**Kick-off: inspection ROV for salmon farms**

Salmon farmers pay divers to look for holes in nets. They want a small tethered underwater vehicle (ROV) with a payload skid beneath it, which one person can launch from a work boat. We plan 500 a year. The factory cost aim is €3,000, without sonar, second camera and tether.

**It must**
- work at 100 m in sea and fresh water, sealed to IP68
- hold its place in a 0.7 m/s current from ahead or from the side, with 10 m of tether lying across the flow; rise, dive and turn on the spot; stay upright by itself
- float up with 0.1 to 0.5 kg in both waters (ballast may be changed), and still float with a 1.2 kg payload, weighed in water, on the skid
- run for 2 hours at an average of 110 W from 14.8 V; a battery change must not open the electronics
- weigh at most 17 kg in air
- stow in a locker 400 mm wide, 450 high and 750 long, with all cables on up to the point where the tether leaves
- survive a 450 N pull on the tether, and a 150 N knock from ahead on a lamp and from above on the second camera
- show the pilot the view from 45° up to 45° down
- have side edges rounded by 1 mm or more, as they rub on the net.

**Given equipment**
- Tether: 7.6 mm, four twisted pairs.
- Sonar: 90 × 90 × 76 mm high, 0.75 kg, RS-485, four M4 holes 30 × 44 mm in its base.
- Second camera: looks straight ahead, 56 mm across, 48 mm long. Its foot lies 24 mm below its axis and has two M4 holes 20 mm apart.

Processes and suppliers are open.

## Design

## What current and depth ask for

At 0.7 m/s the water presses with ½ × 1,025 × 0.7² = 251 Pa. I take the side as a solid 457 × 381 mm with a drag factor of 1.2: 52 N. Ten metres of tether add 23 N, so I need 75 N sideways and, by the same sum, 62 N ahead. At 100 m the pressure is 1.0 MPa. Two hours at 110 W take 220 Wh.

## Four choices that set the layout

| Choice | Alternative | Why it loses | Taken |
|---|---|---|---|
| Thrusters | two ahead, one across, two vertical | one across gives 40 to 50 N against 75 N | four level at 45°, two vertical |
| Housings | one tube for pack and electronics | each battery change opens the electronics; a 444 mm tube buckles at about 1.6 MPa | two tubes, battery below |
| Tube | aluminium | strength that 100 m doesn't need, and leaks stay hidden | cast acrylic |
| Frame | aluminium sheet | each kilogram weighs 0.62 kg in the sea and needs more foam | HDPE, which floats |

The cost aim decides the frame's process too. Routed sheet needs no tool, and one side plate serves both sides.

## Equal push ahead and sideways

I estimate 50 N per thruster toward its nose and 40 N in reverse, to be tested. Four at 45° then give (2 × 50 + 2 × 40) × cos 45° = 127 N, ahead or sideways. The supply is laid out for 76 A: 6 × 12 A, and 4 A for the boards. With the verticals idle, each level thruster may draw 18 of its 25 A, which would give about 102 N if thrust follows current to the power ⅔. The motors' rated torque sets a lower limit: 127 × 0.35 / 0.5 = 89 N can be held.

| Axis | Need | Drive |
|---|---|---|
| Propeller | 0.5 N m at full thrust | direct outrunner, 0.5 N m peak, 0.35 N m rated |
| Camera tilt | 25 g at 30 mm: 0.007 N m | micro servo, 0.05 N m rated |

Each rotor runs in two flanged polymer bushes in the water, so no shaft seal can leak. Thrust of 50 N on a 75 mm² flange is 0.7 MPa. Three propellers are left-handed and three right-handed.

## A width set by tube and thrusters

The verticals stand beside the main tube. Their axes lie 109.5 mm from the centre, with 50 mm to the mounting pad and 9.5 mm of plate. That makes the frame 338 mm wide and leaves about 8 mm between nozzle and tube. The battery tube lies 8 mm under the main one, and its clamp passes through that gap.

## Tubes that seal despite a rough bore

The main tube is 114.3 mm outside, 101.6 mm inside and 298 mm long. With E = 3 GPa, the Windenburg-Trilling formula gives buckling at about 2.4 MPa. A cast bore varies by 1.3 mm, too much for an O-ring, so both ends are bored to 103.6 mm. There a 3.5 mm cord in a 2.75 mm gland is squeezed by 21%. End pressure pushes with 10.3 kN, and the flange shoulder carries it into the tube.

## Floats, ballast and staying upright

Closed-cell foam of 288 kg/m³, rated to 210 m, sits in the covers. Slabs of 6.35 mm on both sides of the rear floats add 257 cm³, which lifts 0.18 kg; without them the vehicle would sink in fresh water by about 10 g with 1.2 kg on the skid. The trim sum is 15.16 litres against 14.70 kg with five 200 g weights: 0.46 kg up in fresh water and 0.84 kg in the sea. Two more weights bring the sea figure to 0.47 kg. Pitch has no thruster. Buoyancy acts 34 mm above the centre of gravity, which gives 144 N × 34 mm × sin 10° = 0.85 N m at 10°.

## Pulls and knocks

The tether runs round a thimble under the rear deck, and its two legs are lashed together. The lashing must pass half of 450 N from leg to leg. Five ties at 100 N press with 1,000 N, which holds 300 N at a friction of 0.3.

A 150 N knock on a lamp's inner edge bends its bracket with 150 × 37 N mm. A bracket 3.04 mm thick would see about 200 MPa there, against a yield of about 190 MPa. It is therefore 18 × 4 mm, with a side leg that ends short of the lamp's head: 5,550 N mm / 48 mm³ = 116 MPa. The outer of its two M3 screws to the side plate takes about 290 N, and the bare head presses the HDPE with 20 MPa. 150 N from above on the second camera's front edge gives 92 MPa in its 4.76 mm arm. It also loads the cradle's two screws with 150 × 88 / 6.35 = 2.1 kN. Bare heads would press with 35 MPa, where HDPE yields at about 25; 12 mm washers bring that to 11 MPa.

## Pieces, materials and processes

| Family | Material | Process | What it asks of the shape |
|---|---|---|---|
| Sides, decks, bottom panel, skid | HDPE 9.5 and 12.7 mm | routed | flat parts, rounded inner corners |
| Cradles, battery clamp | aluminium 6061-T6 | milled from plate | one profile each, holes in jigs |
| Flanges, caps | aluminium 6061-T6 | turned, hard anodised | round parts, plain grooves |
| Nozzles, motor bases, cones, propellers | PC | moulded; six thrusters make 3,000 sets a year | draft, thin walls |
| Rotor shafts | stainless steel 316 | turned, ground | plain journal |
| Covers, visor | ASA | moulded | 1.5° draft, 2 to 3 mm wall |
| Floats | polyurethane foam | routed | constant profile |
| Servo mount, camera cradle | PA12 | printed; 500 don't repay a tool | free |
| Camera arm, sonar plate, clips | aluminium 6061-T6 | laser-cut | flat |
| Lamp brackets | aluminium 5052-H32 | laser-cut, bent, then drilled, as one hole lies 2.3 mm from the bend | one bend, 4 mm inside radius |
| Thimble | acetal | milled | open groove |

Thermoformed covers would need cheaper tools, but can't have the inner bosses that take screws from below.

Motors, speed controllers, computer, autopilot, battery, servo and lamp modules are bought.

## Cables that let the tray out

Every cable is potted into its own bolt in a rear cap. The looms are tied under the decks, then hang behind the frame in service loops. The electronics tray can therefore be drawn out aft with all cables on. Two 16 mm² cables, one for each pole, join the housings. Each speed controller has a 25 A fuse; lamps, sonar and second camera are protected apart. The battery's plugs are the only hard isolation, so a stray command can turn a propeller against a hand on deck. A switch worked from outside must cut the thrusters' supply; all ports are taken, so its place has to be worked out.

## Order of assembly and service

1. Build thrusters and lamps; pot and vacuum-test the penetrators.
2. Clamp the battery tube to the bottom panel. Add a side plate, the decks with their level thrusters, the second side plate, the verticals and the skid.
3. Clip in the main tube, lay the looms, fit second camera and covers.
4. Wire the tray behind the vehicle, slide it in, lash the tether, then fit the battery.

To change the pack: vent plug out, rear end off, unplug. For a fuse, the main housing's vent plug and two clip screws come out as well; once the clips are swung aside, the tray is free.

## Check against the brief

The model below lacks four things I ask for: the thruster switch, the battery tube's catches and relief valve, a guard round the cable loops, and a lower second camera. All hold up its release, first the thruster switch and the battery tube's ends, as there someone can be hurt.

| Target | Verdict |
|---|---|
| 100 m, IP68 | to be tested; 2.4 times on buckling at the nominal wall, less with creep; the main rear cap is the tightest piece, at about 230 of 276 MPa |
| 0.7 m/s current | to be tested; 89 N estimated against 75 N |
| Rise, dive, turn, stay upright | to be tested |
| Float 0.1 to 0.5 kg | 0.46 kg fresh and 0.47 kg sea by the trim sum, too near 0.5 kg to count as met; to be weighed in water and set with ballast, at 0.18 kg a weight |
| Float with 1.2 kg | not shown yet: the trim sum without ballast leaves 0.17 kg up in fresh water, 0.55 kg in the sea; to be weighed in water with the missing parts fitted, as they use up part of it; if they take more than 0.17 kg, the floats must grow |
| 2 h at 110 W | met on nominal capacity: 14.8 V × 18 Ah = 266 Wh, 2.4 h; the run needs 83% of that, so a cold and an aged pack have to be tested |
| Battery change | met: separate housing |
| 17 kg | met: 13.3 kg budgeted, 14.70 kg in the trim sum with cables, 15.1 kg with the sea ballast; launching by one person has to be tried from a work boat |
| Locker | met: 344 × 381 × about 645 mm over screw heads, camera and cable loops |
| 450 N pull | to be tested; depends on wet friction |
| 150 N knocks | met by the sums: 116 MPa in the lamp's bracket, against about 190, and 20 MPa under its screw head, against about 25; 92 MPa in the camera's arm, and 11 MPa under the cradle's washers, where the HDPE deck yields at about 25 |
| View 45° up and down | up met, 55°; down missed: the second camera blocks the middle from about 24°; its top, 78 mm ahead of the tilt axis and 34 mm below, must come down by at least 44 mm, with its arm worked out anew |
| Side edges | met: 1.5 mm |
| €3,000 | not costed; bought parts, tools and labour must be priced before release; served by routed sheet, the shared side plate, one thruster type and acrylic tubes |

Weak spots I accept:
- A 16 mm bar of the skid floor covers about 27% of each vertical propeller's disc.
- On the diagonal only two thrusters push, with 90 N at peak and 63 N held.

Two I don't accept. The cable loops behind the frame can catch a net: they need a guard that still lets the tray out and fits the locker. And only seal friction and water pressure hold the battery tube's ends, so a snagged cable can open it and flood the pack. Both ends need a catch, and the tube a relief valve for gas from a failing cell. They must come together, as catches alone would hold the gas in. The pull on the catches and the flow through the valve have to be worked out.

design.py (build123d, millimetres) builds the pieces and their assembly, and ends with product, the parts list, where each made piece names the folder of its shop programs. Its other words: bodies: what moves as one, the first standing still; joins: how the copies of a body hold; joints: a tree, each at 0 in the pose drawn; order: each copy with the way it comes from, and how far; show: about six seconds of the product at work; carries: the load of its use; yearly: how many are made in a year; spec: the ratings, loads, sizes and flows of such a product; drives: what moves each axis; tools: tool points with their payload; balances: it walks, flies, swims or balances; harnesses: wires and cables with their ends, holds and runs, cut to length. Part 1 of 4:

FILE: design.py
"""Six-thruster inspection ROV on a payload skid. x to port, y aft, z up from the skid's foot."""
import functools
from math import asin, cos, degrees, radians, sin, sqrt, tan

from build123d import *


# ---- Frame
LENGTH, WIDTH = 457, 338
PLATE, PANEL = 9.5, 12.7  # 3/8 and 1/2 inch HDPE
END_Y, INNER_X = LENGTH / 2, WIDTH / 2 - PLATE
FLOOR_Z, SEAM_Z, BOTTOM_Z, DECK_Z, TUBE_Z = 13.5, 108, 124, 262, 290
DECK_TOP, DECK_UNDER = DECK_Z + PANEL / 2, DECK_Z - PANEL / 2
DECK_EDGE_X, DECK_GAP_Y, SCOOP_R = 54, 28, 53
DECK_SCREW_Y, BOTTOM_SCREW_Y, FLOOR_SCREW_Y = (92, 168), (-92, 92), (-116, -88, -18, 18, 88, 116)
LINK_Y, LINK_PITCH, LINK_W, LINK_T = 120, 20, 18, 6.35
PITCH = {2: 0.4, 2.5: 0.45, 3: 0.5, 4: 0.7, 5: 0.8, 6: 1.0, 10: 1.5, 12: 1.75}  # ISO coarse threads
CLEAR = {2: 2.4, 2.5: 2.9, 3: 3.4, 4: 4.5, 5: 5.5, 6: 6.4, 10: 10.2, 12: 12.2}
INSERT_D, INSERT_HOLE = 6, 10  # M5 heat-set insert
DOWEL_D, DOWEL_X, DOWEL_HOLE = 8, INNER_X - 8, 12.5  # M5 cross dowels in the skid floor's rails

# Outlines are (u, v, corner radius).
SIDE_OUTLINE = [(-224, SEAM_Z, 24), (135, SEAM_Z, 6), (END_Y, 187, 4), (END_Y, 292, 200), (212, 368, 20),
                (0, 384, 1500), (-END_Y, 373, 98), (-END_Y, 172, 400)]
SIDE_WINDOWS = [
    [(-208, 236, 10), (-208, 131, 16), (-150, 131, 10), (-128, 236, 8)],
    [(-104, 250, 8), (-129, 135, 10), (118, 135, 20), (168, 174, 10), (136, 250, 8)],
    [(161, 248, 6), (194, 176, 6), (204, 184, 5), (204, 248, 8)],
    [(-208, 288, 6), (-150, 288, 10), (-126, 338, 10), (-140, 355, 10), (-197, 337, 55)],
    [(-92, 330, 8), (88, 330, 8), (74, 356, 12), (-76, 356, 12)],
    [(132, 328, 8), (196, 328, 8), (196, 346, 8), (132, 348, 8)],
]
SIDE_SPARE_HOLES = [(0, 369), (-11, 369), (11, 369), (-50, 369), (50, 368), (-102, 365), (102, 364),
                    (0, BOTTOM_Z), (-46, BOTTOM_Z), (46, BOTTOM_Z)]
SIDE_TIE_HOLES, SIDE_SMALL_HOLES = [(210, 253), (-186, 247)], [(9.5, 298), (62, 280)]
SPARE_PAD_Y, SIDE_EDGE_R = 116, 1.5
SKID_OUTLINE = [(-140, 0, 6), (140, 0, 6), (149, 74, 10), (END_Y, 104, 25), (END_Y, 187, 2), (135, SEAM_Z, 5),
                (-203, SEAM_Z, 2), (-196, 97, 10), (-149, 74, 10)]
SKID_WINDOWS = [
    [(-123, 30, 8), (-12, 30, 8), (-12, 85, 8), (-127, 85, 8)],
    [(12, 30, 8), (123, 30, 8), (127, 85, 8), (12, 85, 8)],
    [(143, 93, 5), (210, 118, 8), (210, 150, 6)],
]
FLOOR_LENGTH = 256
FLOOR_WINDOWS = [(97.5, 57, 92, 98), (0, 70, 70, 72)]  # x, y, width, length; each vertical jet passes on both sides of a 16 mm bar
BOTTOM_HALF = [(62, 118, 60), (INNER_X, 108, 0), (INNER_X, 76, 0), (30, 58, 30)]
BOTTOM_BALLAST_SPOTS = [(0, -62), (55, -95), (-55, -95)]  # the like holes aft are spare
FRONT_DECK = [(DECK_EDGE_X, -DECK_GAP_Y, 0), (DECK_EDGE_X, -225, 4), (120, -225, 6), (120, -179, 4), (INNER_X, -179, 0),
              (INNER_X, -DECK_GAP_Y, 0)]
REAR_DECK = [(DECK_EDGE_X, DECK_GAP_Y, 0), (INNER_X, DECK_GAP_Y, 0), (INNER_X, 206, 4), (140, 222, 12), (76, 222, 12),
             (DECK_EDGE_X, 206, 4)]
DECK_WINDOW = (107, 95, 70, 54)  # x, y, width, length
LAMP_TIE = (144, -112)  # keeps the low lamp's cable out of the front thruster
KEEL_TIE_Y, FORE_TIE, AFT_TIE, TIE_HOLE = 90, (68, -54), (69, 80), 5.5
LUG_X, LUG_TIP_Z, LUG_HOLE_Z = (33, 42), 214, 222  # each loom is tied to a cross-drilled lug of the rear cradle

CRADLE_T, CRADLE_SCREW_X, CRADLE_FOOT_X, CRADLE_FOOT_Z, CRADLE_PORT_Z = 12.7, 66, 14, 204, 218
CRADLE_WING = [(56, 240, 10), (74, 242, 4), (74, DECK_UNDER, 0)]
FRONT_CRADLE = [(34, CRADLE_FOOT_Z, 6), (34, 222, 10), *CRADLE_WING]
REAR_CRADLE = [(LUG_X[0], 227, 4.5), *[(x, LUG_TIP_Z, 3) for x in LUG_X], (LUG_X[1], 230, 6), *CRADLE_WING]  # the battery slides out under it
CRADLE_WASHER_D, CRADLE_WASHER_T = 12, 1  # under the front cradle's screws, which a knock on the second camera pulls into the deck
CLIP_PITCH, CLIP_W, CLIP_T = 18, 8, 1.9

# ---- Covers and floats; z from the deck's top
COVER_WALL, COVER_DRAFT = 2, 1.5
NOSE_PROFILE = [(-224, 0, 0), (-30, 0, 0), (-58, 110, 16), (-221, 110, 90)]
SHOULDER_PROFILE = [(-152, 0, 0), (-31, 0, 0), (-57.5, 104, 18), (-148, 104, 45)]
TAIL_PROFILE = [(30, 0, 0), (203, 0, 0), (194, 90, 24), (57, 106, 18)]
NOSE_X, SHOULDER_X, TAIL_X = (44, 119), (80, 158.5), (58, 158.5)
NOSE_EDGE, SHOULDER_EDGE, TAIL_EDGE = 5, 14, 15
SCOOP_TOP_R, SCOOP_H, SCOOP_EDGE = 63, 120, 6
BRIDGE_Y, BRIDGE_Z, BRIDGE_T, BRIDGE_SCREW = (-132, -84), 106, 2.5, (16, -104)
BRIDGE = [(0.1, BRIDGE_Y[0]), (46, BRIDGE_Y[0], 11), (46, BRIDGE_Y[0] - 12), (52.5, BRIDGE_Y[0] - 12), (52.5, BRIDGE_Y[1]), (0.1, BRIDGE_Y[1])]
TUBE_NOTCH_Y, TUBE_NOTCH_Z = -180, 62
VENT_Y, VENT_PITCH, VENT_SLOT = 86, 4.5, (18, 2)
FRONT_VENT_X, REAR_VENT_X, VENT_SPREAD = 84, 108, 26
FRONT_BOSSES = [(62, -220.3), (104, -220.3), (109.5, -57.5)]  # each stands beyond the skid or over one of its windows
REAR_BOSSES = [(72.5, 198.5), (144, 198.5), (109.5, 57.5)]
BOSS_D, BOSS_PILOT, BOSS_DEPTH = 5.8, 2.3, 15
VISOR_W, VISOR_T, VISOR_EYE, VISOR_FOOT_Z = 87, 3, 78, 40
AIR_WAY, AIR_WAY_Y = 12, 102  # a channel right across each float under the vents, so that the cover floods
# The floats are subsea polyurethane foam of 288 kg/m3, closed-celled and rated to 210 m, for a working depth of 100 m
FRONT_FLOAT_X, REAR_FLOAT_X, FRONT_FLOAT_T, REAR_FLOAT_T, REAR_FLOAT_EDGE = 60, 70.75, 50.8, 75, 6
SHOULDER_FLOAT_T, SHOULDER_FLOAT_Z = 38.1, 14  # the port lamp's cable passes under it
SIDE_FLOAT_T, SIDE_FLOAT_Z, SIDE_FLOAT_PLAY = 6.35, 6, 8  # slabs beside the rear float, clear of the loom's tie and the cover's round edges

# ---- Thruster; axis z from nose to tail, mounting pad toward +x
PAD_X, PAD_PITCH, PAD_W = 50, 19, 24  # four M3 inserts, 19 mm thruster pattern
LOBE_W, LOBE_END_Z = 11, -26.4  # the pad runs forward over the lip, round one arm's screw
LEVEL_AT = {-1: (107, -150), 1: (104, 143)}  # front and rear pair; the rear lips keep 3 mm from the side plates' struts
LEVEL_Z, VECTOR_ANGLE = DECK_UNDER - PAD_X, 45
LIFT_X, LIFT_Z = INNER_X - PAD_X, LEVEL_Z + 85
NOZZLE_Z = (-27, 23)
NOZZLE_PROFILE = [(39.8, 23, 0), (39, -9, 30), (44, -27, 2.2), (48.3, -27, 2.2), (48.5, -24, 0), (48.3, -21, 8), (45, -10, 30),
                  (42.4, 23, 0)]
HUB_R, SHELL = 20, 2
BASE_Z = (-37, -23)
ARM_PROFILE = [(18.5, -36.5), (40, -26), (45.3, -26), (45.3, -17), (38, -17), (18.5, -24)]
ARM_T, ARM_FOOT_W, ARM_FOOT_R, ARM_SCREW_Z = 3.8, 7, (40, 45.4), -21.5
LEAD_ANGLE, LEAD_Z, LEAD_D, LEAD_R = 45, -33.5, 6.3, 22
NOSE_SCREW_R, NOSE_TIP_Z, NOSE_VENT_D = 13.5, -63, 5
TAIL_Z, STRUT_T, STRUT_H, STRUT_R = (11, 50), 2, 10, 41
PROP_D, PROP_PITCH, BLADES, BLADE_SPAN, BLADE_Z = 76, 88, 3, 66, -4.5
PROP_HUB = [(18.4, -22), (19.9, -22), (20.15, BLADE_Z), (19.95, 8.5), (5, 8.5), (5, 6.5), (18.05, 6.5)]
PROP_SCREW_R = 9
SHAFT_PROFILE = [(0, -45), (2.1, -45), (2.475, -44.4), (2.475, 0.6), (2.515, 1.1), (2.515, 8.3), (2.3, 8.8), (0, 8.8)]
RING_GROOVE_D, RING_GROOVE_Z = 4, (6.5, 7.25)  # DIN 6799 size 4
END_PLATE_PROFILE = [(2.5, 1.1), (15.8, 1.1), (16.2, 1.5), (16.2, 4), (18, 4), (18, 6.2), (17.7, 6.5), (2.5, 6.5)]
COLLAR_PROFILE = [(2.5, 0), (5.7, 0), (6, 0.3), (6, 5.7), (5.7, 6), (2.5, 6)]
COLLAR_Z, BUSH_D, BUSH_L = -44.1, 7, 5
FLUSH_R, FLUSH_D = 10, 5

# ---- Pressure housings: 4 and 3 inch tube; z outward from the tube's end
MAIN = dict(bore=101.6, land=103.6, outside=114.3, length=298, opening=84, circle=108, face_ring=92)
SMALL = dict(bore=76.2, land=78.2, outside=88.9, length=222, opening=62, circle=82, face_ring=68)
LIP_T, SPIGOT_L, SPIGOT_PLAY, CAP_T = 7, 20, 0.4, 6
LAND_L, LAND_RUN_OUT = 21, 4  # the seals run on a bored land, as the cast bore varies by 1.3
PRY_DEPTH = 5  # a slot on each side between the battery tube and its cap
RADIAL_CORD, RADIAL_DEPTH, RADIAL_W, RADIAL_Z = 3.5, 2.75, 4.7, (-5.5, -13)  # O-rings squeezed a fifth
FACE_CORD, FACE_DEPTH, FACE_W = 2, 1.55, 2.7
CAP_Y = MAIN["length"] / 2 + LIP_T
FACE_Y = CAP_Y + CAP_T
DOME_R, DOME_WALL, DOME_RIM_R, DOME_RIM_T = 48, 3.2, 51.2, 3
BATTERY_RISE, CLAMP_W, CLAMP_BORE_R, CLAMP_R, CLAMP_EAR_X, CLAMP_GAP = 50, 22, 45.3, 48.5, 54, 1
CLAMP_FOOT = (40, 12)  # screw pattern
BATTERY_Z = BOTTOM_Z + PANEL / 2 + BATTERY_RISE
BATTERY_D, BATTERY_L, SLEEVE_D, SLEEVE_WALL, CUSHION_T = 74, 146, 73, 2.8, 6
SLEEVE_L = SMALL["length"] - 2 * SPIGOT_L - BATTERY_L - CUSHION_T  # fills the tube, and puts no push on its ends
SPONGE_D = SMALL["bore"] - 0.3  # the cushion and the bands of the pack give in a tight tube
PACK_SOCKET, PACK_PITCH = (12, -13.5, BATTERY_L + 11.5), 11  # mouths of the two 8 mm bullet contacts, which look to port
STRAP_W, STRAP_L, STRAP_DROP = 18, 50, 27.5  # the pack's pull strap
PORT_RINGS, BATTERY_PORT_RING = (33.5, 16), 19  # ten, five and three holes; each battery pole has its own
PORT_SEAT, PORT_SEAT_W = 1.15, 2
GLAND_D, NUT_AF = {10: 17.5, 12: 18}, {10: 14, 12: 16}  # by thread
GLAND_H, GLAND_STEM, GLAND_CUP, GLAND_AF, GLAND_FLAT_L, NUT_T, VENT_BORE = 14, 17, (12, 10), 15, 10, 10, 5
JACKET_END, JACKET_PLAY, FILLET_H = 1, 0.1, 4  # the jacket stands on a step 3 below the cup's floor, and so plugs the bore
LAMP_CABLE_D, TETHER_D, POWER_CABLE_D = 4.5, 7.6, 9.5
THRUSTER_GLAND = dict(thread=10, jacket=LEAD_D, bore=4.8)  # each bore passes only the cores
LAMP_GLAND = dict(thread=10, jacket=LAMP_CABLE_D, bore=3.6)
TETHER_GLAND = dict(thread=10, jacket=TETHER_D, bore=4.8)
POWER_GLAND = dict(thread=12, jacket=POWER_CABLE_D, bore=8)

# ---- Electronics tray; heights from the tube's axis
TRAY_T, TRAY_H, TRAY_Y, TAB_H, TAB_Z = 6, 92, (-121, 104), 12, 28
BULKHEAD_D, POST_R, POST_ANGLE, POST_AF = 100, 45, 60, 5
SHORT_POST = MAIN["length"] / 2 - SPIGOT_L - TRAY_Y[1] - TRAY_T
LONG_POST = TRAY_Y[1] - TRAY_Y[0]
LONG_STUD, SHORT_STUD, RELIEF_D, RELIEF_W = 11.5, 6, 2.3, 1.5
TRAY_FACE = TRAY_T / 2
FUSE_BOARD_Y, FUSE_BOARD = 80.5, (45, 86)
FUSE_BOARD_HOLES = [(-19, 34), (-19, -10), (5, 3), (8.5, -39.5), (19, 39.5)]  # staggered, as the two boards lie back to back
BLOCK_U, BLOCK_POLE, BLOCK_W, BLOCK_H, BLOCK_WALL, BLOCK_ENTRY = -7.5, 9.5, 14, 14, 1.5, 6.5  # u: aft from the fuse board's middle
FEED_U, FEED_PITCH, FEED_W, FEED_H, FEED_ENTRY, FEED_PINS, PIN_HOLE = 8.5, 28, 12, 13, 5.5, 5.08, 2
ESC_Y, ESC_PITCH, ESC_SIZE = 28, 22.5, (32, 17, 6)
ESC_TIE_Y, ESC_TIE_W, ESC_TIE_T = 22, 3.6, 1
STRIP_Y, STRIP_POLE = 36, 7.5
SENSOR_SIZE = (35, 37, 7)
TERMINAL_X, TERMINAL_Z, TERMINAL_REACH, TERMINAL_T, TERMINAL_W, RING_LUG_T = 21, 0, 14, 8, 11, 1
LOW_SPACER, HIGH_SPACER, BOARD_T = 3, 18, 1.6
PI_Y, PI_HOLES = -86.5, (58, 49)  # Raspberry Pi hole pattern
CARD_SIZE, CARD_TIP, CARD_DROP = (15, 11, 0.8), -35, 0.3  # microSD; it stands 2.5 beyond the computer's edge
CARD_GRIP = 0.05  # the socket's contact springs press on the card
CARD_WAY_X, CARD_WAY_H = -1.5, 18  # notch in bulkhead and servo mount, through which the card is drawn
SHELF_T, PILOT_Y, PILOT_SIZE = 2, -79, (80, 44, 15)
BOARD_Y, BOARD_L, BOARD_MARGIN = -78, 80, 3.5
TETHER_BOARD_Z, TETHER_BOARD_W, POWER_BOARD_Z, POWER_BOARD_W = 15, 44, -25, 32
TILT_Y = -CAP_Y - DOME_RIM_T
SERVO_SIZE, SERVO_TOP_X, SERVO_EARS_Y = (22.8, 11.6, 22), 17, (-8, 19.8)
HORN_X, HORN_T, HORN_HOLE_Z = 22, 2, 7  # outer face, arms and holes of the servo's own horn
CAMERA_BACK, CAMERA_HOLES = 19, 28  # 32 mm board camera with M12 lens

# ---- Lamps, second camera, payload and tether
LAMP_X, LAMP_Y, LAMP_RISE, LAMP_L = 139, -184, 14, 36
LAMP_PROFILE = [(2.4, 0), (12.5, 0), (13, 0.5), (13, 24), (18, 27), (18, 35.6), (17.6, 36), (10, 36), (10, 29), (6, 29),
                (6, 17), (2.4, 17)]
LAMP_CUP, LAMP_JACKET_END = (10, 14), 9  # potted from behind, once the cable is soldered and drawn back
LAMP_GROOVE_R, LAMP_GROOVE_Z = 12.2, (20, 22)
LAMP_CIRCLE, LAMP_RING, LAMP_SCREW_X, WINDOW_D, WINDOW_T, WINDOW_THREAD, WASHER_T = 30, 22, 8.5, 36, 5, 5.5, 0.3
BRACKET_T, BRACKET_W, BRACKET_HOLES = 4, 18, (12, 20)
EYE_Y, EYE_Z, EYE_L, EYE_D, EYE_RIM_D, EYE_SCREW_Y = -189, 228, 48, 44, 56, (-199, -219)
LENS_RINGS, LENS_STEP = (34, 26, 18), 1.5
ARM_PLATE_T, SONAR_PLATE_T = 4.76, 3.04
SONAR_SIZE, SONAR_Y, SONAR_HOLES, SONAR_PLATE = (90, 90, 76), -92, (30, 44), (46, 72)
BALLAST_SIZE = (62, 28, 12)
# Trim in fresh water: 15.16 litres against 14.70 kg with cables; the centre of buoyancy is 34 mm above that of gravity, and within 1 mm of it lengthwise.
BALLAST_SPOTS = [(0, -31), (0, -1)]  # on the floor's spine, between the jets; three more hang under the bottom panel
SPARE_BALLAST_SPOTS = [(104, 117), (104, -117)]  # each side; two opposite corners take the weights that sea water needs
THIMBLE_AT, THIMBLE_SCREWS = (-108, 220), [(-13, -8), (13, -8)]
THIMBLE_R, THIMBLE_TIP_R, THIMBLE_TIP_Y, THIMBLE_T = 23.2, 7.5, 42, 19.05  # the teardrop at the groove's root
THIMBLE_GROOVE, THIMBLE_CHEEK, THIMBLE_FLARE, THIMBLE_EYE = 8, 9.8, 2, ((0, 13), 22)
LASH_Y, LASH_PITCH, LASH_TIES, TIE_W, TIE_T = 82, 9, 5, 4.8, 1.3  # both legs of the tether are lashed together behind the thimble


# ---- Sketch and feature helpers
def polar(radius, angle):
    return radius * cos(radians(angle)), radius * sin(radians(angle))


def ring(radius, count, start=0, centre=(0, 0)):
    spots = [polar(radius, start + 360 * k / count) for k in range(count)]
    return [(centre[0] + u, centre[1] + v) for u, v in spots]


def grid(du, dv, centre=(0, 0)):
    return [(centre[0] + a * du / 2, centre[1] + b * dv / 2) for a in (-1, 1) for b in (-1, 1)]


def both_sides(half):
    return half + [(-p[0], *p[1:]) for p in reversed(half)]


def outline(points, plane=Plane.XY):
    """A closed sketch through (u, v) or (u, v, corner radius)."""
    if sum(a[0] * b[1] - b[0] * a[1] for a, b in zip(points, points[1:] + points[:1])) < 0:
        points = points[::-1]
    with BuildSketch(plane) as sketch:
        Polygon(*[p[:2] for p in points], align=None)
        for u, v, radius in [p for p in points if len(p) == 3 and p[2]]:
            fillet(sketch.vertices().sort_by_distance((u, v, 0))[0], radius)
    return sketch.sketch


def turned(profile, mode=Mode.ADD):
    revolve(outline(profile, Plane.XZ), Axis.Z, mode=mode)


def block(xs, ys, zs, mode=Mode.ADD):
    with Locations((min(xs), min(ys), min(zs))):
        Box(abs(xs[1] - xs[0]), abs(ys[1] - ys[0]), abs(zs[1] - zs[0]), align=Align.MIN, mode=mode)


def facing(point, way):
    return Plane(origin=point, z_dir=way).location


def rod(points, way, d, length, mode=Mode.ADD):
    with Locations(*[facing(p, way) for p in points]):
        Cylinder(d / 2, length, align=(Align.CENTER, Align.CENTER, Align.MIN), mode=mode)


def drilled(points, way, d, depth):
    rod(points, way, d, depth, Mode.SUBTRACT)


def tapped(points, way, size, depth):
    """A blind thread, with its tap drill three pitches deeper."""
    drilled(points, way, size, depth)
    drilled(points, way, size - PITCH[size], depth + 3 * PITCH[size])


def through(spots, d):
    drilled([(u, v, -100) for u, v in spots], UP, d, 200)


def at_height(spots, z):
    return [(u, v, z) for u, v in spots]


def pin(points, d, height, draft, mode=Mode.ADD):
    """An upright boss or cored hole, d across at its lower end and wider above by the draft angle."""
    with Locations(*points):
        Cone(d / 2, d / 2 + height * tan(radians(draft)), height, align=(Align.CENTER, Align.CENTER, Align.MIN), mode=mode)


def window(x, y, width, length, radius):
    return [(x + a * width / 2, y + b * length / 2, radius) for a, b in ((-1, -1), (1, -1), (1, 1), (-1, 1))]


def cut_out(windows):
    for points in windows:
        extrude(outline(points), 100, both=True, mode=Mode.SUBTRACT)


UP, DOWN, PORT, STARBOARD, AFT, AHEAD = (0, 0, 1), (0, 0, -1), (1, 0, 0), (-1, 0, 0), (0, 1, 0), (0, -1, 0)
SIDES = (1, -1)

# ---- Hole patterns
LIFT_PAD = ring(PAD_PITCH / 2, 4, 0, (0, LIFT_Z))
SIDE_M5 = [(e * y, DECK_Z) for e in SIDES for y in DECK_SCREW_Y] + [(y, BOTTOM_Z) for y in BOTTOM_SCREW_Y]
SIDE_M3 = (LIFT_PAD + both_sides(SIDE_SMALL_HOLES) + [p for e in SIDES for p in ring(PAD_PITCH / 2, 4, 0, (e * SPARE_PAD_Y, LIFT_Z - 4))]
           + [(LAMP_Y - h, DECK_Z + s * LAMP_RISE) for h in BRACKET_HOLES for s in SIDES])
LINK_SPOTS = [[(e * LINK_Y, SEAM_Z + s * LINK_PITCH / 2) for e in SIDES] for s in SIDES]
CLIP_X, CLIP_DROP = polar(MAIN["circle"] / 2, 30)
CLIP_Z = TUBE_Z - CLIP_DROP - CLIP_PITCH
CLIP_HOLES = both_sides([(CLIP_X, CLIP_Z)])
CRADLE_TOP_HOLES = both_sides([(CRADLE_SCREW_X, DECK_UNDER, CRADLE_T / 2)])
CRADLE_FOOT_HOLES = both_sides([(CRADLE_FOOT_X, CRADLE_FOOT_Z, CRADLE_T / 2)])
LUG_HOLES = {s: (s * LUG_X[1], LUG_HOLE_Z, CRADLE_T / 2) for s in SIDES}
BALLAST_HOLES = BALLAST_SPOTS + both_sides(SPARE_BALLAST_SPOTS)
BOTTOM_BALLAST_HOLES = [(x, e * y) for x, y in BOTTOM_BALLAST_SPOTS for e in SIDES]
PORTS = ring(PORT_RINGS[0], 10) + ring(PORT_RINGS[1], 5, 18)
BATTERY_PORTS = ring(BATTERY_PORT_RING, 3, 210)
POWER_PORTS = PORTS[-2:] + BATTERY_PORTS[:2]
DOWEL_SPOTS = [(s * DOWEL_X, y) for s in SIDES for y in FLOOR_SCREW_Y]
TERMINAL_SPOTS = [(-s * TERMINAL_X, TERMINAL_Z, -TERMINAL_REACH) for s in SIDES]
POSTS = grid(*[2 * v for v in polar(POST_R, POST_ANGLE)])
NOSE_SCREWS = ring(NOSE_SCREW_R, 2, LEAD_ANGLE + 90)
PI_SPOTS = grid(*PI_HOLES, (PI_Y, 0))
STRIP_SPOTS = {s: [(STRIP_Y + s * 3, e * ESC_PITCH / 2) for e in SIDES] for s in SIDES}
FUSE_BOARD_SPOTS = {s: [(FUSE_BOARD_Y + u, s * v) for u, v in FUSE_BOARD_HOLES] for s in SIDES}
BLOCK_PINS = [(0, (2.5 - k) * BLOCK_POLE) for k in range(6)]  # plus and minus of each controller in turn
FEED_SPOTS = [(FEED_U, s * FEED_PITCH / 2) for s in SIDES]  # plus, minus


def level_pad(end):
    return ring(PAD_PITCH / 2, 4, VECTOR_ANGLE, LEVEL_AT[end])


def by_thread(ports):
    return {10: [p for p in ports if p not in POWER_PORTS], POWER_GLAND["thread"]: [p for p in ports if p in POWER_PORTS]}


def board_holes(width, centre=(0, 0)):
    return grid(BOARD_L - 2 * BOARD_MARGIN, width - 2 * BOARD_MARGIN, centre)


BOARD_SPOTS = board_holes(TETHER_BOARD_W, (BOARD_Y, TETHER_BOARD_Z)) + board_holes(POWER_BOARD_W, (BOARD_Y, POWER_BOARD_Z))
THIMBLE_SPOTS = [(-THIMBLE_AT[0] + u, THIMBLE_AT[1] + v) for u, v in THIMBLE_SCREWS]


# ---- Frame and skid
def face_edges(part):
    """The edges of a plate's two faces."""
    faces = part.faces().sort_by(Axis.Z)
    return faces[0].edges() + faces[-1].edges()


def side_plate_blank():
    with BuildPart() as plate:
        extrude(outline(SIDE_OUTLINE), PLATE)
        cut_out(SIDE_WINDOWS)
        through(SIDE_M5 + LINK_SPOTS[0] + SIDE_SPARE_HOLES + SIDE_TIE_HOLES, CLEAR[5])
        through(SIDE_M3, CLEAR[3])
    return plate.part


def rounded_over(blank, radius):
    with BuildPart() as plate:
        add(blank)
        fillet([edge for edge in face_edges(plate.part) if not edge.is_closed], radius)
    return plate.part


def make_side_plate():
    return rounded_over(side_plate_blank(), SIDE_EDGE_R)


def skid_side_blank():
    with BuildPart() as plate:
        extrude(outline(SKID_OUTLINE), PLATE)
        cut_out(SKID_WINDOWS)
        through([(y, FLOOR_Z) for y in FLOOR_SCREW_Y] + LINK_SPOTS[1], CLEAR[5])
    return plate.part


def make_skid_side():
    return rounded_over(skid_side_blank(), SIDE_EDGE_R)


def insert_holes(sides, ys):
    for side in sides:
        drilled([(side * INNER_X, y, 0) for y in ys], (-side, 0, 0), INSERT_D, INSERT_HOLE)


def make_skid_floor():
    (x, y, width, length), middle = FLOOR_WINDOWS
    with BuildPart() as floor:
        Box(2 * INNER_X, FLOOR_LENGTH, PANEL)
        cut_out([window(u, v, width, length, 5) for u, v in grid(2 * x, 2 * y)] + [window(*middle, 5)])
        through(grid(*SONAR_HOLES, (0, SONAR_Y)), CLEAR[4])
        through(BALLAST_HOLES, 5)  # M5
        through(DOWEL_SPOTS, DOWEL_D)
        for side in SIDES:
            drilled([(side * INNER_X, y, 0) for y in FLOOR_SCREW_Y], (-side, 0, 0), CLEAR[5], DOWEL_HOLE)
    return floor.part


def make_bottom_panel():
    with BuildPart() as panel:
        half = BOTTOM_HALF + [(x, -y, r) for x, y, r in reversed(BOTTOM_HALF)]
        extrude(outline(both_sides(half)), PANEL / 2, both=True)
        through(grid(*CLAMP_FOOT), CLEAR[4])
        through(BOTTOM_BALLAST_HOLES, 5)  # M5
        through(ring(8, 2, 0, (0, KEEL_TIE_Y)), TIE_HOLE)
        insert_holes(SIDES, BOTTOM_SCREW_Y)
    return panel.part


def deck_panel(points, end, screw_holes, tie_holes):
    x, y, width, length = DECK_WINDOW
    with BuildPart() as panel:
        extrude(outline(points), PANEL / 2, both=True)
        through([(LIFT_X, 0)], 2 * SCOOP_R)
        cut_out([window(x, end * y, width, length, 10)])
        through(tie_holes, TIE_HOLE)
        through(level_pad(end) + screw_holes, CLEAR[3])
        through([(CRADLE_SCREW_X, end * (FACE_Y - CRADLE_T / 2))], CLEAR[4])
        insert_holes([1], [end * y for y in DECK_SCREW_Y])
    return panel.part


def make_front_deck():
    return deck_panel(FRONT_DECK, -1, FRONT_BOSSES, ring(7, 2, 0, FORE_TIE) + [(LAMP_TIE[0] + TIE_HOLE, LAMP_TIE[1])])


def make_rear_deck():
    with BuildPart() as panel:
        add(deck_panel(REAR_DECK, 1, REAR_BOSSES, [(AFT_TIE[0] - TIE_HOLE, AFT_TIE[1])]))
        through(THIMBLE_SPOTS, CLEAR[6])
    return panel.part


def strap(pitch, width, thickness, hole):
    with BuildPart() as link:
        with BuildSketch():
            SlotCenterToCenter(pitch, width, rotation=90)
        extrude(amount=thickness)
        through(ring(pitch / 2, 2, 90), hole)
    return link.part


def make_skid_link():
    return strap(LINK_PITCH, LINK_W, LINK_T, 5)  # M5


def make_housing_clip():
    return strap(CLIP_PITCH, CLIP_W, CLIP_T, CLEAR[3])


def cradle_plate(half):
    """Lies flat: y is the vehicle's height, z = CRADLE_T its outer face."""
    with BuildPart() as cradle:
        extrude(outline(both_sides(half)), CRADLE_T)
        through([(0, TUBE_Z)], MAIN["outside"] + 0.3)
        through(CLIP_HOLES, 3)  # M3
        tapped(CRADLE_TOP_HOLES, (0, -1, 0), 4, 9)
    return cradle.part


def make_front_cradle():
    with BuildPart() as cradle:
        add(cradle_plate(FRONT_CRADLE))
        with BuildSketch(), Locations((0, CRADLE_FOOT_Z)):  # cable way
            SlotCenterToCenter(2 * (CRADLE_PORT_Z - CRADLE_FOOT_Z - 2), 11, rotation=90)
        extrude(amount=CRADLE_T, mode=Mode.SUBTRACT)
        tapped(CRADLE_FOOT_HOLES, (0, 1, 0), 4, 9)
    return cradle.part


def make_rear_cradle():
    with BuildPart() as cradle:
        add(cradle_plate(REAR_CRADLE))
        for side, hole in LUG_HOLES.items():
            drilled([hole], (-side, 0, 0), TIE_HOLE, LUG_X[1] - LUG_X[0] + 2)
    return cradle.part


def clamp_half(footed):
    """The tube's axis is z, and the half lies toward -y."""
    ear, foot = CLAMP_EAR_X + 4.5, CLAMP_FOOT[0] / 2 + 6
    with BuildPart() as clamp:
        with BuildSketch() as section:
            Circle(CLAMP_R)
            Rectangle(2 * ear, 13)
            if footed:
                Rectangle(2 * foot, 2 * BATTERY_RISE)
            fillet([v for v in section.vertices() if abs(Vector(v).length - CLAMP_R) < 0.01 and abs(v.Y) > 1], 3.3)
            Circle(CLAMP_BORE_R, mode=Mode.SUBTRACT)
            with Locations((0, -CLAMP_GAP / 2)):
                Rectangle(200, 100, align=(Align.CENTER, Align.MIN), mode=Mode.SUBTRACT)
        extrude(amount=CLAMP_W / 2, both=True)
        for side, d in ((1, CLEAR[3]), (-1, 3)):  # one ear is clear, the other tapped M3
            drilled([(side * CLAMP_EAR_X, 0, e * CLAMP_FOOT[1] / 2) for e in SIDES], (0, -1, 0), d, 8)
        if footed:
            drilled([(x, -BATTERY_RISE, z) for x, z in grid(*CLAMP_FOOT)], (0, 1, 0), 4, 14)  # M4
    return clamp.part


def make_battery_clamp():
    return clamp_half(True)


def make_battery_clamp_cap():
    """A plain bow, which passes 4 mm under the main tube."""
    return clamp_half(False)


def make_clamp_liner():
    with BuildPart() as liner:
        Cylinder(CLAMP_BORE_R, CLAMP_W - 2)
        through([(0, 0)], 2 * (CLAMP_BORE_R - 1))
        block((-60, 60), (-2, 60), (-20, 20), Mode.SUBTRACT)
    return liner.part


# ---- Covers, visor and floats
def inset(profile, by):
    """A cover's side profile, moved in all round but for its open foot."""
    (y0, _, _), (y1, _, _), (y2, z2, r2), (y3, z3, r3) = profile
    deep = [(y0 - (y3 - y0) * 20 / z3, -20), (y1 - (y2 - y1) * 20 / z2, -20), (y2, z2, r2), (y3, z3, r3)]
    with BuildSketch() as sketch:
        add(outline(deep))
        if by:
            offset(amount=-by)
        Rectangle(600, 200, align=(Align.CENTER, Align.MIN), mode=Mode.INTERSECT)
    return sketch.sketch


def pod(profile, xs, edge, wall):
    """A drafted, round-edged body over the profile; with a wall, the room inside it."""
    lean, (x0, x1) = SCOOP_H * tan(radians(COVER_DRAFT)), (xs[0] + wall, xs[1] - wall)
    with BuildPart() as body:
        extrude(Plane.YZ * inset(profile, wall), WIDTH, dir=PORT)
        flanks = outline([(x0, 0), (x1, 0), (x1 - lean, SCOOP_H), (x0 + lean, SCOOP_H)], Plane.XZ)
        extrude(flanks, LENGTH, both=True, mode=Mode.INTERSECT)
        cheeks = [f for f in body.faces() if abs(f.normal_at().X) > 0.9]
        fillet([e for f in cheeks for e in f.edges() if e.center().Z > 1], edge - wall)
    return body.part


@functools.cache
def cover_body(front, wall=0):
    pods = [(NOSE_PROFILE, NOSE_X, NOSE_EDGE), (SHOULDER_PROFILE, SHOULDER_X, SHOULDER_EDGE)] if front else [(TAIL_PROFILE, TAIL_X, TAIL_EDGE)]
    with BuildPart() as body:
        for sizes in pods:
            add(pod(*sizes, wall))
        with Locations((LIFT_X, 0, SCOOP_H / 2)):
            Cone(SCOOP_R + wall, SCOOP_TOP_R + wall, SCOOP_H, mode=Mode.SUBTRACT)
        fillet([e for f in body.faces().filter_by(GeomType.CONE) for e in f.edges() if e.center().Z > 1], SCOOP_EDGE - wall)
    return body.part


def cover_shell(front):
    bosses, x, y = (FRONT_BOSSES, FRONT_VENT_X, -VENT_Y) if front else (REAR_BOSSES, REAR_VENT_X, VENT_Y)
    with BuildPart() as room:
        add(cover_body(front, COVER_WALL))
        pin(at_height(bosses, 0), BOSS_D, SCOOP_H, 0.5, Mode.SUBTRACT)
    with BuildPart() as shell:
        add(cover_body(front))
        add(room.part, mode=Mode.SUBTRACT)
        pin(at_height(bosses, 0), BOSS_PILOT, BOSS_DEPTH, -0.5, Mode.SUBTRACT)
        with BuildSketch(Plane.XY.offset(90)):
            with Locations(*ring(VENT_SPREAD / 2, 2, 0, (x, y))), GridLocations(VENT_PITCH, 0, 3, 1):
                SlotOverall(*VENT_SLOT, rotation=90)
            with Locations((x, y)):
                Circle(1.25)
        extrude(amount=30, mode=Mode.SUBTRACT)
    return shell.part


def tube_way():
    ahead, behind = BRIDGE_Y
    notch = [(TUBE_NOTCH_Y - 2, 0), (0, 0), (0, TUBE_NOTCH_Z), (behind + 1, TUBE_NOTCH_Z), (behind, BRIDGE_Z),
             (ahead - 12, BRIDGE_Z), (ahead - 13, TUBE_NOTCH_Z), (TUBE_NOTCH_Y, TUBE_NOTCH_Z, 8)]
    with BuildPart() as way:
        extrude(outline(notch, Plane.YZ), MAIN["outside"] / 2 + 1)
    return way.part


def lamp_way():
    with BuildPart() as way:
        extrude(outline([(LAMP_X - 4.5, 0), (LAMP_X + 4.5, 0), (LAMP_X + 4, 12, 3), (LAMP_X - 4, 12, 3)], Plane.XZ.offset(145)), 10)
    return way.part


@functools.cache
def make_port_front_cover():
    with BuildPart() as cover:
        add(cover_shell(True))
        add([tube_way(), lamp_way()], mode=Mode.SUBTRACT)
        extrude(outline(BRIDGE, Plane.XY.offset(BRIDGE_Z)), BRIDGE_T)
        pin(at_height([BRIDGE_SCREW], BRIDGE_Z), CLEAR[3], BRIDGE_T, 0.5, Mode.SUBTRACT)  # passes the visor's screw
    return cover.part


def make_starboard_front_cover():
    with BuildPart() as cover:
        mirror(make_port_front_cover(), Plane.YZ)
    return cover.part


@functools.cache
def make_port_rear_cover():
    return cover_shell(False)


def make_starboard_rear_cover():
    with BuildPart() as cover:
        mirror(make_port_rear_cover(), Plane.YZ)
    return cover.part


def make_visor():
    drop = NOSE_PROFILE[-1][1] - BRIDGE_Z
    screws = [(s * BRIDGE_SCREW[0], BRIDGE_SCREW[1], BRIDGE_Z - 8) for s in SIDES]
    with BuildPart() as visor:
        extrude(Plane.YZ * inset(NOSE_PROFILE, drop), VISOR_W, both=True)
        flanks = both_sides([(VISOR_W / 2, 0), (VISOR_W / 2 + SCOOP_H * tan(radians(COVER_DRAFT)), SCOOP_H)])
        extrude(outline(flanks, Plane.XZ), LENGTH, both=True, mode=Mode.INTERSECT)
        extrude(Plane.YZ * inset(NOSE_PROFILE, drop + VISOR_T), VISOR_W, both=True, mode=Mode.SUBTRACT)
        block((-50, 50), (-END_Y, BRIDGE_Y[1] - 4), (VISOR_FOOT_Z, SCOOP_H), Mode.INTERSECT)
        drilled([(0, 0, VISOR_FOOT_Z - 1)], AHEAD, VISOR_EYE, END_Y)  # the camera looks up to 55 degrees through it
        pin(screws, BOSS_D, 7, 1)
        pin(screws, BOSS_PILOT + 0.1, 9, -0.5, Mode.SUBTRACT)
    return visor.part


def float_block(profile, end, thickness, reach, floor=0, play=0.1):
    """Lies flat, and follows its cover's roof; relieved under the vents, and over the screw heads on the deck."""
    start, sill = SCOOP_TOP_R + 1, max(z for _, z, _ in profile) - COVER_WALL - AIR_WAY
    with BuildSketch() as section:
        add(inset(profile, COVER_WALL + play))
        add(outline([(end * y, z) for y, z in ((start, floor), (reach, floor), (reach, SCOOP_H), (start, SCOOP_H))]), mode=Mode.INTERSECT)
        add(outline([(end * 110, -8), (end * 184, -8), (end * 166, 5, 10), (end * 128, 5, 10)]), mode=Mode.SUBTRACT)
        add(outline([(0, sill), (end * AIR_WAY_Y, sill, 10), (end * AIR_WAY_Y, SCOOP_H), (0, SCOOP_H)]), mode=Mode.SUBTRACT)
    with BuildPart() as foam:
        extrude(section.sketch, thickness, dir=UP)
    return foam.part


def make_front_float():
    return float_block(NOSE_PROFILE, -1, FRONT_FLOAT_T, 213)


def make_shoulder_float():
    return float_block(SHOULDER_PROFILE, -1, SHOULDER_FLOAT_T, END_Y, SHOULDER_FLOAT_Z, 3)


def rear_float_blank():
    return float_block(TAIL_PROFILE, 1, REAR_FLOAT_T, 194)


def make_rear_float():
    return rounded_over(rear_float_blank(), REAR_FLOAT_EDGE)


def make_rear_side_float():
    return float_block(TAIL_PROFILE, 1, SIDE_FLOAT_T, 194, SIDE_FLOAT_Z, SIDE_FLOAT_PLAY)


# ---- Thruster
def radial(angle, radius, z):
    """A point on the nozzle, and the way inward from it."""
    return (*polar(radius, angle), z), (*polar(-1, angle), 0)


def wedge(radii, zs, widths, angles, lean=0, mode=Mode.ADD):
    """Radial ribs or slots, with their width at each end along the axis; root and tip lean out by lean."""
    with BuildPart() as rib:
        loft([outline(window(sum(radii) / 2, 0, radii[1] - radii[0] + 2 * more, w, 0), Plane.XY.offset(z))
              for z, w, more in zip(zs, widths, (0, lean))], ruled=True)
    with Locations(*[Rot(0, 0, angle) for angle in angles]):
        add(rib.part, mode=mode)


ARM_ANGLES, STRUT_ANGLES = (0, 90, 180, 270), (45, 135, 225, 315)
ARM_SCREW_R = 48.5
PAD_HOLES = [(PAD_X, y, z) for y, z in ring(PAD_PITCH / 2, 4)]


def nozzle_moulding():
    with BuildPart() as pad:
        for x, grow in ((PAD_X, 0), (PAD_X - 13, 0.7)):
            with BuildSketch(Plane.YZ.offset(x)):
                RectangleRounded(PAD_W + 2 * grow, PAD_W + 2 * grow, 6 + grow, rotation=45)
        loft(ruled=True)
        through([(0, 0)], 84)
    with BuildPart() as lobe:
        with BuildSketch(Plane.YZ.offset(PAD_X)), Locations((0, (LOBE_END_Z - 5) / 2)):
            SlotOverall(-LOBE_END_Z - 5, LOBE_W, rotation=90)
        extrude(amount=-8, taper=-3)
        turned([(0, -30), (47, -30), (47, -22), (42, -12), (42, 0), (0, 0)], Mode.SUBTRACT)
    with BuildPart() as nozzle:
        turned(NOZZLE_PROFILE)
        add([pad.part, lobe.part])
        drilled(PAD_HOLES, STARBOARD, 4, 7)  # M3 heat-set inserts
        with BuildSketch(Plane.YZ.offset(PAD_X)):
            RectangleRounded(PAD_W - 4, PAD_W - 4, 3, rotation=45)
            with Locations(*ring(PAD_PITCH / 2 + 2, 4)):
                Circle(5.9, mode=Mode.SUBTRACT)
        extrude(amount=-7, taper=1.5, mode=Mode.SUBTRACT)
        wedge((37, ARM_FOOT_R[1] + 0.2), (NOZZLE_Z[0] - 1, ARM_PROFILE[3][1]), (ARM_FOOT_W + 0.45, ARM_FOOT_W + 0.15), ARM_ANGLES, -0.15, Mode.SUBTRACT)
        wedge((37, STRUT_R + 0.05), (TAIL_Z[0], NOZZLE_Z[1]), (STRUT_T + 0.1, STRUT_T + 0.4), STRUT_ANGLES, 0.15, Mode.SUBTRACT)
    return nozzle.part


def make_nozzle():
    countersunk = lathe_piece([(0, -2), (4.5, -2), (1.35, 1.15), (1.35, 4), (0, 4)])
    with BuildPart() as nozzle:
        add(nozzle_moulding())
        with Locations(*[facing(*radial(angle, ARM_SCREW_R, ARM_SCREW_Z)) * Rot(0, 0, 30) for angle in ARM_ANGLES]):
            add(countersunk, mode=Mode.SUBTRACT)
    return nozzle.part


def base_moulding():
    front, back = BASE_Z
    foot = (ARM_PROFILE[2][1], ARM_PROFILE[3][1])
    with BuildPart() as base:
        wedge((18, 42), (front, foot[1]), (ARM_T - 1.2, ARM_T), ARM_ANGLES)
        turned(ARM_PROFILE, Mode.INTERSECT)
        wedge(ARM_FOOT_R, foot[::-1], (ARM_FOOT_W, ARM_FOOT_W - 0.25), ARM_ANGLES, -0.12)
        turned([(3.2, front), (HUB_R - 0.15, front), (HUB_R, back), (HUB_R - SHELL + 0.15, back),
                (HUB_R - SHELL, front + 2.5, 0.8), (6.15, front + 2.5, 0.8), (6, -22), (4.98, -22), (4.7, 0), (2.7, 0)])
        pin(at_height(NOSE_SCREWS, front), 6, 11, -0.5)
        pin(at_height(NOSE_SCREWS, front), BOSS_PILOT, 11, 0.5, Mode.SUBTRACT)
        wedge((9, 22), BASE_Z, (LEAD_D + 0.5, LEAD_D + 0.8), [LEAD_ANGLE], mode=Mode.SUBTRACT)
    return base.part


def make_motor_base():
    with BuildPart() as base:
        add(base_moulding())
        through([(0, 0)], BUSH_D)
        for angle in ARM_ANGLES:
            point, inward = radial(angle, ARM_FOOT_R[1], ARM_SCREW_Z)
            drilled([point], inward, 2, 6)
    return base.part


def ogive(radius, base, tip):
    """Half section of a pointed cone that leaves its base with two degrees of draft."""
    with BuildSketch(Plane.XZ) as section:
        with BuildLine():
            TangentArc((radius, base), (0.8, tip), tangent=(-0.035, 1 if tip > base else -1))
            Polyline((0.8, tip), (0, tip), (0, base), (radius, base))
        make_face()
    return section.sketch


def nose_vents():
    """Two half-round notches in the rim let the air out."""
    with BuildPart() as vents:
        point, inward = radial(LEAD_ANGLE, HUB_R + 2, BASE_Z[0] + 0.3)
        rod([point], inward, NOSE_VENT_D, 2 * (HUB_R + 2))
    return vents.part


def make_nose_cone():
    base = BASE_Z[0]
    with BuildPart() as room:
        revolve(ogive(HUB_R - SHELL, base, NOSE_TIP_Z + SHELL), Axis.Z)
        pin(at_height(NOSE_SCREWS, base - 26), 10.6, 26, -0.7, Mode.SUBTRACT)
    with BuildPart() as cone:
        revolve(ogive(HUB_R, base, NOSE_TIP_Z), Axis.Z)
        add([room.part, nose_vents()], mode=Mode.SUBTRACT)
        pin(at_height(NOSE_SCREWS, base - 26), 6.8, 23, -0.7, Mode.SUBTRACT)
        through(NOSE_SCREWS, 3.2)
    return cone.part


def make_tail_cone():
    base, tip = TAIL_Z
    with BuildPart() as cone:
        revolve(ogive(HUB_R, base, tip), Axis.Z)
        wedge((16, STRUT_R), (base, base + STRUT_H), (STRUT_T, STRUT_T - 0.4), ARM_ANGLES, -0.15)
        revolve(ogive(HUB_R - SHELL, base, tip - 2.5), Axis.Z, mode=Mode.SUBTRACT)
    return cone.part


def helicoid(section, hand, span=BLADE_SPAN):
    """A radial section carried round and along the axis at the propeller's pitch."""
    angles = [span * (k / 6 - 0.5) for k in range(7)]
    with BuildPart() as sweep_:
        loft([Pos(0, 0, BLADE_Z + hand * PROP_PITCH * a / 360) * Rot(0, 0, a) * outline(section, Plane.XZ) for a in angles])
    return sweep_.part


def blade_plan():
    with BuildSketch() as plan:
        Polygon((0, 0), polar(60, -BLADE_SPAN / 2 + 2), polar(60, BLADE_SPAN / 2 - 2), align=None)
        Circle(PROP_D / 2, mode=Mode.INTERSECT)
        fillet([v for v in plan.vertices() if abs(v.Y) > 10], 4)
    return plan.sketch


def propeller(hand):
    with BuildPart() as blade:
        add(helicoid([(19, -1.4), (39, -0.7), (39, 0.7), (19, 1.4)], hand))
        extrude(blade_plan(), 30, both=True, mode=Mode.INTERSECT)
    with BuildPart() as prop:
        turned(PROP_HUB)
        with PolarLocations(0, BLADES, 60):
            add(blade.part)
        through(ring(PROP_SCREW_R, 2), CLEAR[3])
        through(ring(FLUSH_R, 2, 90), FLUSH_D)
    return prop.part


def make_right_propeller():
    return propeller(1)


def make_left_propeller():
    return propeller(-1)


def lathe_piece(profile):
    with BuildPart() as piece:
        turned(profile)
    return piece.part


def make_rotor_shaft():
    with BuildPart() as shaft:
        turned(SHAFT_PROFILE)
        groove((RING_GROOVE_D / 2, 3), RING_GROOVE_Z)
    return shaft.part


def make_shaft_ring():
    with BuildPart() as clip:
        add(sleeve(9, RING_GROOVE_D, 0.7))
        block((0, 5), (-1.67, 1.67), (0, 1), Mode.SUBTRACT)
    return clip.part


def make_rotor_plate():
    with BuildPart() as plate:
        turned(END_PLATE_PROFILE)
        through(ring(PROP_SCREW_R, 2), 3)  # M3
        through(ring(FLUSH_R, 2, 90), FLUSH_D)
    return plate.part


def make_shaft_collar():
    with BuildPart() as collar:
        turned(COLLAR_PROFILE)
        drilled([(0, 0, 3)], PORT, 3, 7)  # M3
    return collar.part


def make_bush():
    return lathe_piece([(2.51, -BUSH_L + 1), (BUSH_D / 2 - 0.3, -BUSH_L + 1), (BUSH_D / 2 + 0.02, -BUSH_L + 1.5),
                        (BUSH_D / 2 + 0.02, 0), (5.5, 0), (5.5, 1), (2.51, 1)])


def make_stator():
    """Nine wound teeth on a potted foot, from which the lead leaves."""
    with BuildPart() as stator:
        turned([(5, -22), (6.3, -22), (6.3, -25), (17, -25), (17, -22.5), (8, -22), (8, -3), (5, -3)])
        with Locations((0, 0, -11)):
            with PolarLocations(10, 9):
                Box(4.6, 5.2, 20)
            with PolarLocations(12.6, 9):
                Box(1.2, 6.6, 16)
        rod([(*polar(13, LEAD_ANGLE), -24)], DOWN, LEAD_D - 0.3, 12)
        rod([(*polar(13, LEAD_ANGLE), LEAD_Z)], (*polar(1, LEAD_ANGLE), 0), LEAD_D, LEAD_R - 13)
    return stator.part


def make_magnet_ring():
    with BuildPart() as rotor:
        turned([(16.25, -21), (18, -21), (18, 4), (16.25, 4)])
        with Locations((0, 0, -11)), PolarLocations(15.3, 12):
            Box(2.2, 6, 16)
    return rotor.part


# ---- Pressure housings
def bolt_circle(size):
    return ring(size["circle"] / 2, 6, 30)


def tube_mouth(size, way):
    """Lead-in, seal land and run-out at one end."""
    bore, land, end = size["bore"] / 2, size["land"] / 2, size["length"] / 2
    return [(r, way * (end - depth)) for r, depth in ((land + 0.8, 0), (land, 2), (land, LAND_L), (bore, LAND_L + LAND_RUN_OUT))]


def tube_profile(size):
    outside, end = size["outside"] / 2, size["length"] / 2
    return [(outside, -end), (outside, end), *tube_mouth(size, 1), *reversed(tube_mouth(size, -1))]


def make_main_tube():
    return lathe_piece(tube_profile(MAIN))


def make_battery_tube():
    return lathe_piece(tube_profile(SMALL))

def flange_profile(size):
    opening, spigot, outside = size["opening"] / 2, (size["land"] - SPIGOT_PLAY) / 2, size["outside"] / 2
    return [(opening, -SPIGOT_L), (spigot - 0.7, -SPIGOT_L), (spigot, 1.5 - SPIGOT_L), (spigot, 0), (outside, 0),
            (outside, LIP_T - 0.4), (outside - 0.4, LIP_T), (opening, LIP_T)]


def groove(radii, zs):
    turned([(radii[0], zs[0]), (radii[1], zs[0]), (radii[1], zs[1]), (radii[0], zs[1])], Mode.SUBTRACT)


def flats(across, zs):
    for side in SIDES:
        block((side * across / 2, side * across), (-across, across), zs, Mode.SUBTRACT)


def flange(size, posts=()):
    seat = (size["face_ring"] + FACE_CORD) / 2
    with BuildPart() as part:
        turned(flange_profile(size))
        for z in RADIAL_Z:
            groove((size["land"] / 2 - RADIAL_DEPTH, size["land"]), (z - RADIAL_W / 2, z + RADIAL_W / 2))
        groove((seat - FACE_W / 2, seat + FACE_W / 2), (LIP_T - FACE_DEPTH, LIP_T))
        drilled(at_height(bolt_circle(size), LIP_T), DOWN, 3, LIP_T)  # M3
        if posts:
            tapped(at_height(posts, -SPIGOT_L), UP, 3, 7)
    return part.part


def make_rear_flange():
    return flange(MAIN, POSTS)


def make_front_flange():
    return flange(MAIN)


def make_battery_flange():
    with BuildPart() as part:
        add(flange(SMALL))
        flats(SMALL["outside"] - 2 * PRY_DEPTH, (0, LIP_T))
    return part.part


def cap_profile(size):
    outside = size["outside"] / 2
    return [(0, 0), (outside, 0), (outside, CAP_T - 0.5), (outside - 0.5, CAP_T), (0, CAP_T)]


def cap(size, ports=()):
    with BuildPart() as part:
        turned(cap_profile(size))
        through(bolt_circle(size), CLEAR[3])
        if ports:
            for stem, spots in by_thread(ports).items():
                through(spots, CLEAR[stem])
                drilled(at_height(spots, CAP_T), DOWN, stem + 2 * PORT_SEAT_W, PORT_SEAT)
    return part.part


def make_penetrator_cap():
    return cap(MAIN, PORTS)


def make_battery_rear_cap():
    return cap(SMALL, BATTERY_PORTS)


def make_battery_front_cap():
    return cap(SMALL)


def make_dome_ring():
    with BuildPart() as part:
        add(cap(MAIN))
        through([(0, 0)], 2 * DOME_R + 0.6)
        drilled([(0, 0, 0)], UP, 2 * DOME_RIM_R + 0.4, DOME_RIM_T)
    return part.part


def make_dome():
    inner = DOME_R - DOME_WALL
    with BuildPart() as dome:
        with BuildSketch(Plane.XZ):
            with Locations((0, -0.5)):
                Circle(DOME_R)
            Polygon((0, 0), (DOME_RIM_R, 0), (DOME_RIM_R - 0.1, DOME_RIM_T), (0, DOME_RIM_T), align=None)
            with Locations((0, -0.5)):
                Circle(inner, mode=Mode.SUBTRACT)
            Rectangle(2 * DOME_R, 2 * DOME_R, align=Align.MIN, mode=Mode.INTERSECT)
        revolve(axis=Axis.Z)
    return dome.part


def gland_profile(bore, size=10):
    """Outside of a bulkhead bolt with a knurled head, from the stem's tip to the head's rim."""
    stem, head, lead_in = size / 2, GLAND_D[size] / 2, 0.9
    return [(bore / 2, -GLAND_STEM), (stem - lead_in, -GLAND_STEM), (stem, lead_in - GLAND_STEM), (stem, 0), (head, 0),
            (head, GLAND_H - 0.8), (head - 0.8, GLAND_H)]


def penetrator(size):
    with BuildPart() as bolt:
        turned(gland_profile(size["bore"], size["thread"]) + [(size["bore"] / 2, GLAND_H)])
        flats(GLAND_AF, (GLAND_H - GLAND_FLAT_L, GLAND_H))
        drilled([(0, 0, GLAND_H)], DOWN, *GLAND_CUP)
        drilled([(0, 0, JACKET_END)], UP, size["jacket"] + JACKET_PLAY, GLAND_H)
    return bolt.part


def make_penetrator():
    return penetrator(THRUSTER_GLAND)


def make_lamp_penetrator():
    return penetrator(LAMP_GLAND)


def make_tether_penetrator():
    return penetrator(TETHER_GLAND)


def make_power_penetrator():
    return penetrator(POWER_GLAND)


def make_vent_bolt():
    with BuildPart() as bolt:
        turned(gland_profile(VENT_BORE) + [(VENT_BORE / 2, GLAND_H)])
        flats(GLAND_AF, (GLAND_H - GLAND_FLAT_L, GLAND_H))
        drilled([(0, 0, GLAND_H)], DOWN, 6, 12)  # M6
        drilled([(0, 0, GLAND_H)], DOWN, 10, PORT_SEAT)
    return bolt.part


VENT_PLUG_PROFILE = [(0, -10), (2.4, -10), (3, -9.4), (3, 0), (7.5, 0), (7.5, 7.2), (6.7, 8), (0, 8)]


def make_vent_plug():
    return lathe_piece(VENT_PLUG_PROFILE)  # M6


def hexagon(across, z, height, mode=Mode.ADD):
    extrude(outline(ring(across / sqrt(3), 6), Plane.XY.offset(z)), height, mode=mode)


def gland_nut(size):
    with BuildPart() as nut:
        hexagon(NUT_AF[size], 0, NUT_T)
        through([(0, 0)], size)
    return nut.part


def make_penetrator_nut():
    return gland_nut(10)  # M10


def make_power_penetrator_nut():
    return gland_nut(POWER_GLAND["thread"])  # M12


def sleeve(outside, bore, length):
    return lathe_piece([(bore / 2, 0), (outside / 2, 0), (outside / 2, length), (bore / 2, length)])


def make_potting(jacket):
    """Bonds to 14 mm of roughened PUR jacket, and stands in a cone round it. The cables are water-blocked, so a cut jacket lets nothing in."""
    cup, floor, top = GLAND_CUP[0] / 2 - 0.02, GLAND_H - GLAND_CUP[1], GLAND_H + FILLET_H
    return lathe_piece([(jacket / 2, floor), (cup, floor), (cup, GLAND_H), (jacket / 2 + 0.5, top), (jacket / 2, top)])


def make_depth_sensor():
    with BuildPart() as sensor:
        turned(gland_profile(0) + [(0, GLAND_H)])
        flats(GLAND_AF, (GLAND_H - GLAND_FLAT_L, GLAND_H))
        drilled([(0, 0, GLAND_H)], DOWN, 4, 2)
    return sensor.part


def make_battery():
    with BuildPart() as pack:
        rod([(0, 0, 0)], UP, BATTERY_D, BATTERY_L)
        fillet(pack.edges().filter_by(GeomType.CIRCLE), 1.5)
        rod([(0, 0, 15), (0, 0, BATTERY_L - 35)], UP, SPONGE_D, 20)  # sponge bands
        x, y, z = PACK_SOCKET
        block((x, x + 12), (y - 5.5, y + 5.5), (BATTERY_L, z + PACK_PITCH))
        strap_ = [(-STRAP_W / 2, BATTERY_L), (STRAP_W / 2, BATTERY_L), *both_sides([(STRAP_W / 2, BATTERY_L + STRAP_L, 8)])]
        extrude(outline(strap_, Plane.XZ.offset(STRAP_DROP)), 1)
        drilled([(0, 0, BATTERY_L + STRAP_L - 10)], AHEAD, 12, BATTERY_D)
    return pack.part


def make_battery_spacer():
    return sleeve(SLEEVE_D, SLEEVE_D - 2 * SLEEVE_WALL, SLEEVE_L)


def make_battery_cushion():
    return sleeve(SPONGE_D, SMALL["opening"], CUSHION_T)


# ---- Electronics tray
def make_tray():
    """Lies flat: x is the vehicle's y, y the height from the tube's axis."""
    (front, back), top = TRAY_Y, TRAY_H / 2
    with BuildPart() as tray:
        notched = [(front, -top), (-42, -top), (-38, 8 - top, 2), (-16, 8 - top, 2), (-12, -top), (back, -top)]
        extrude(outline(notched + [(back, top), (front, top)]), TRAY_FACE, both=True)
        for y, end in zip(TRAY_Y, (-1, 1)):
            with Locations(*[(y + end * 2, s * TAB_Z) for s in SIDES]):
                Box(5, TAB_H, TRAY_T)
            through([(y, s * TAB_Z + e * (TAB_H / 2 + 2)) for s in SIDES for e in SIDES], 4)  # corner reliefs
        through([(front, s * MOUNT_SCREW_Z) for s in SIDES], 5)  # clear of the servo mount's screws
        cut_out([window(-10, 2, 38, 36, 5)] + [window(ESC_TIE_Y, (k - 1.5) * ESC_PITCH, ESC_TIE_W + 0.3, 9, 1.7) for k in range(4)])
        through(PI_SPOTS + BOARD_SPOTS + [p for s in SIDES for p in STRIP_SPOTS[s] + FUSE_BOARD_SPOTS[s]], 2.5)  # M2.5
    return tray.part
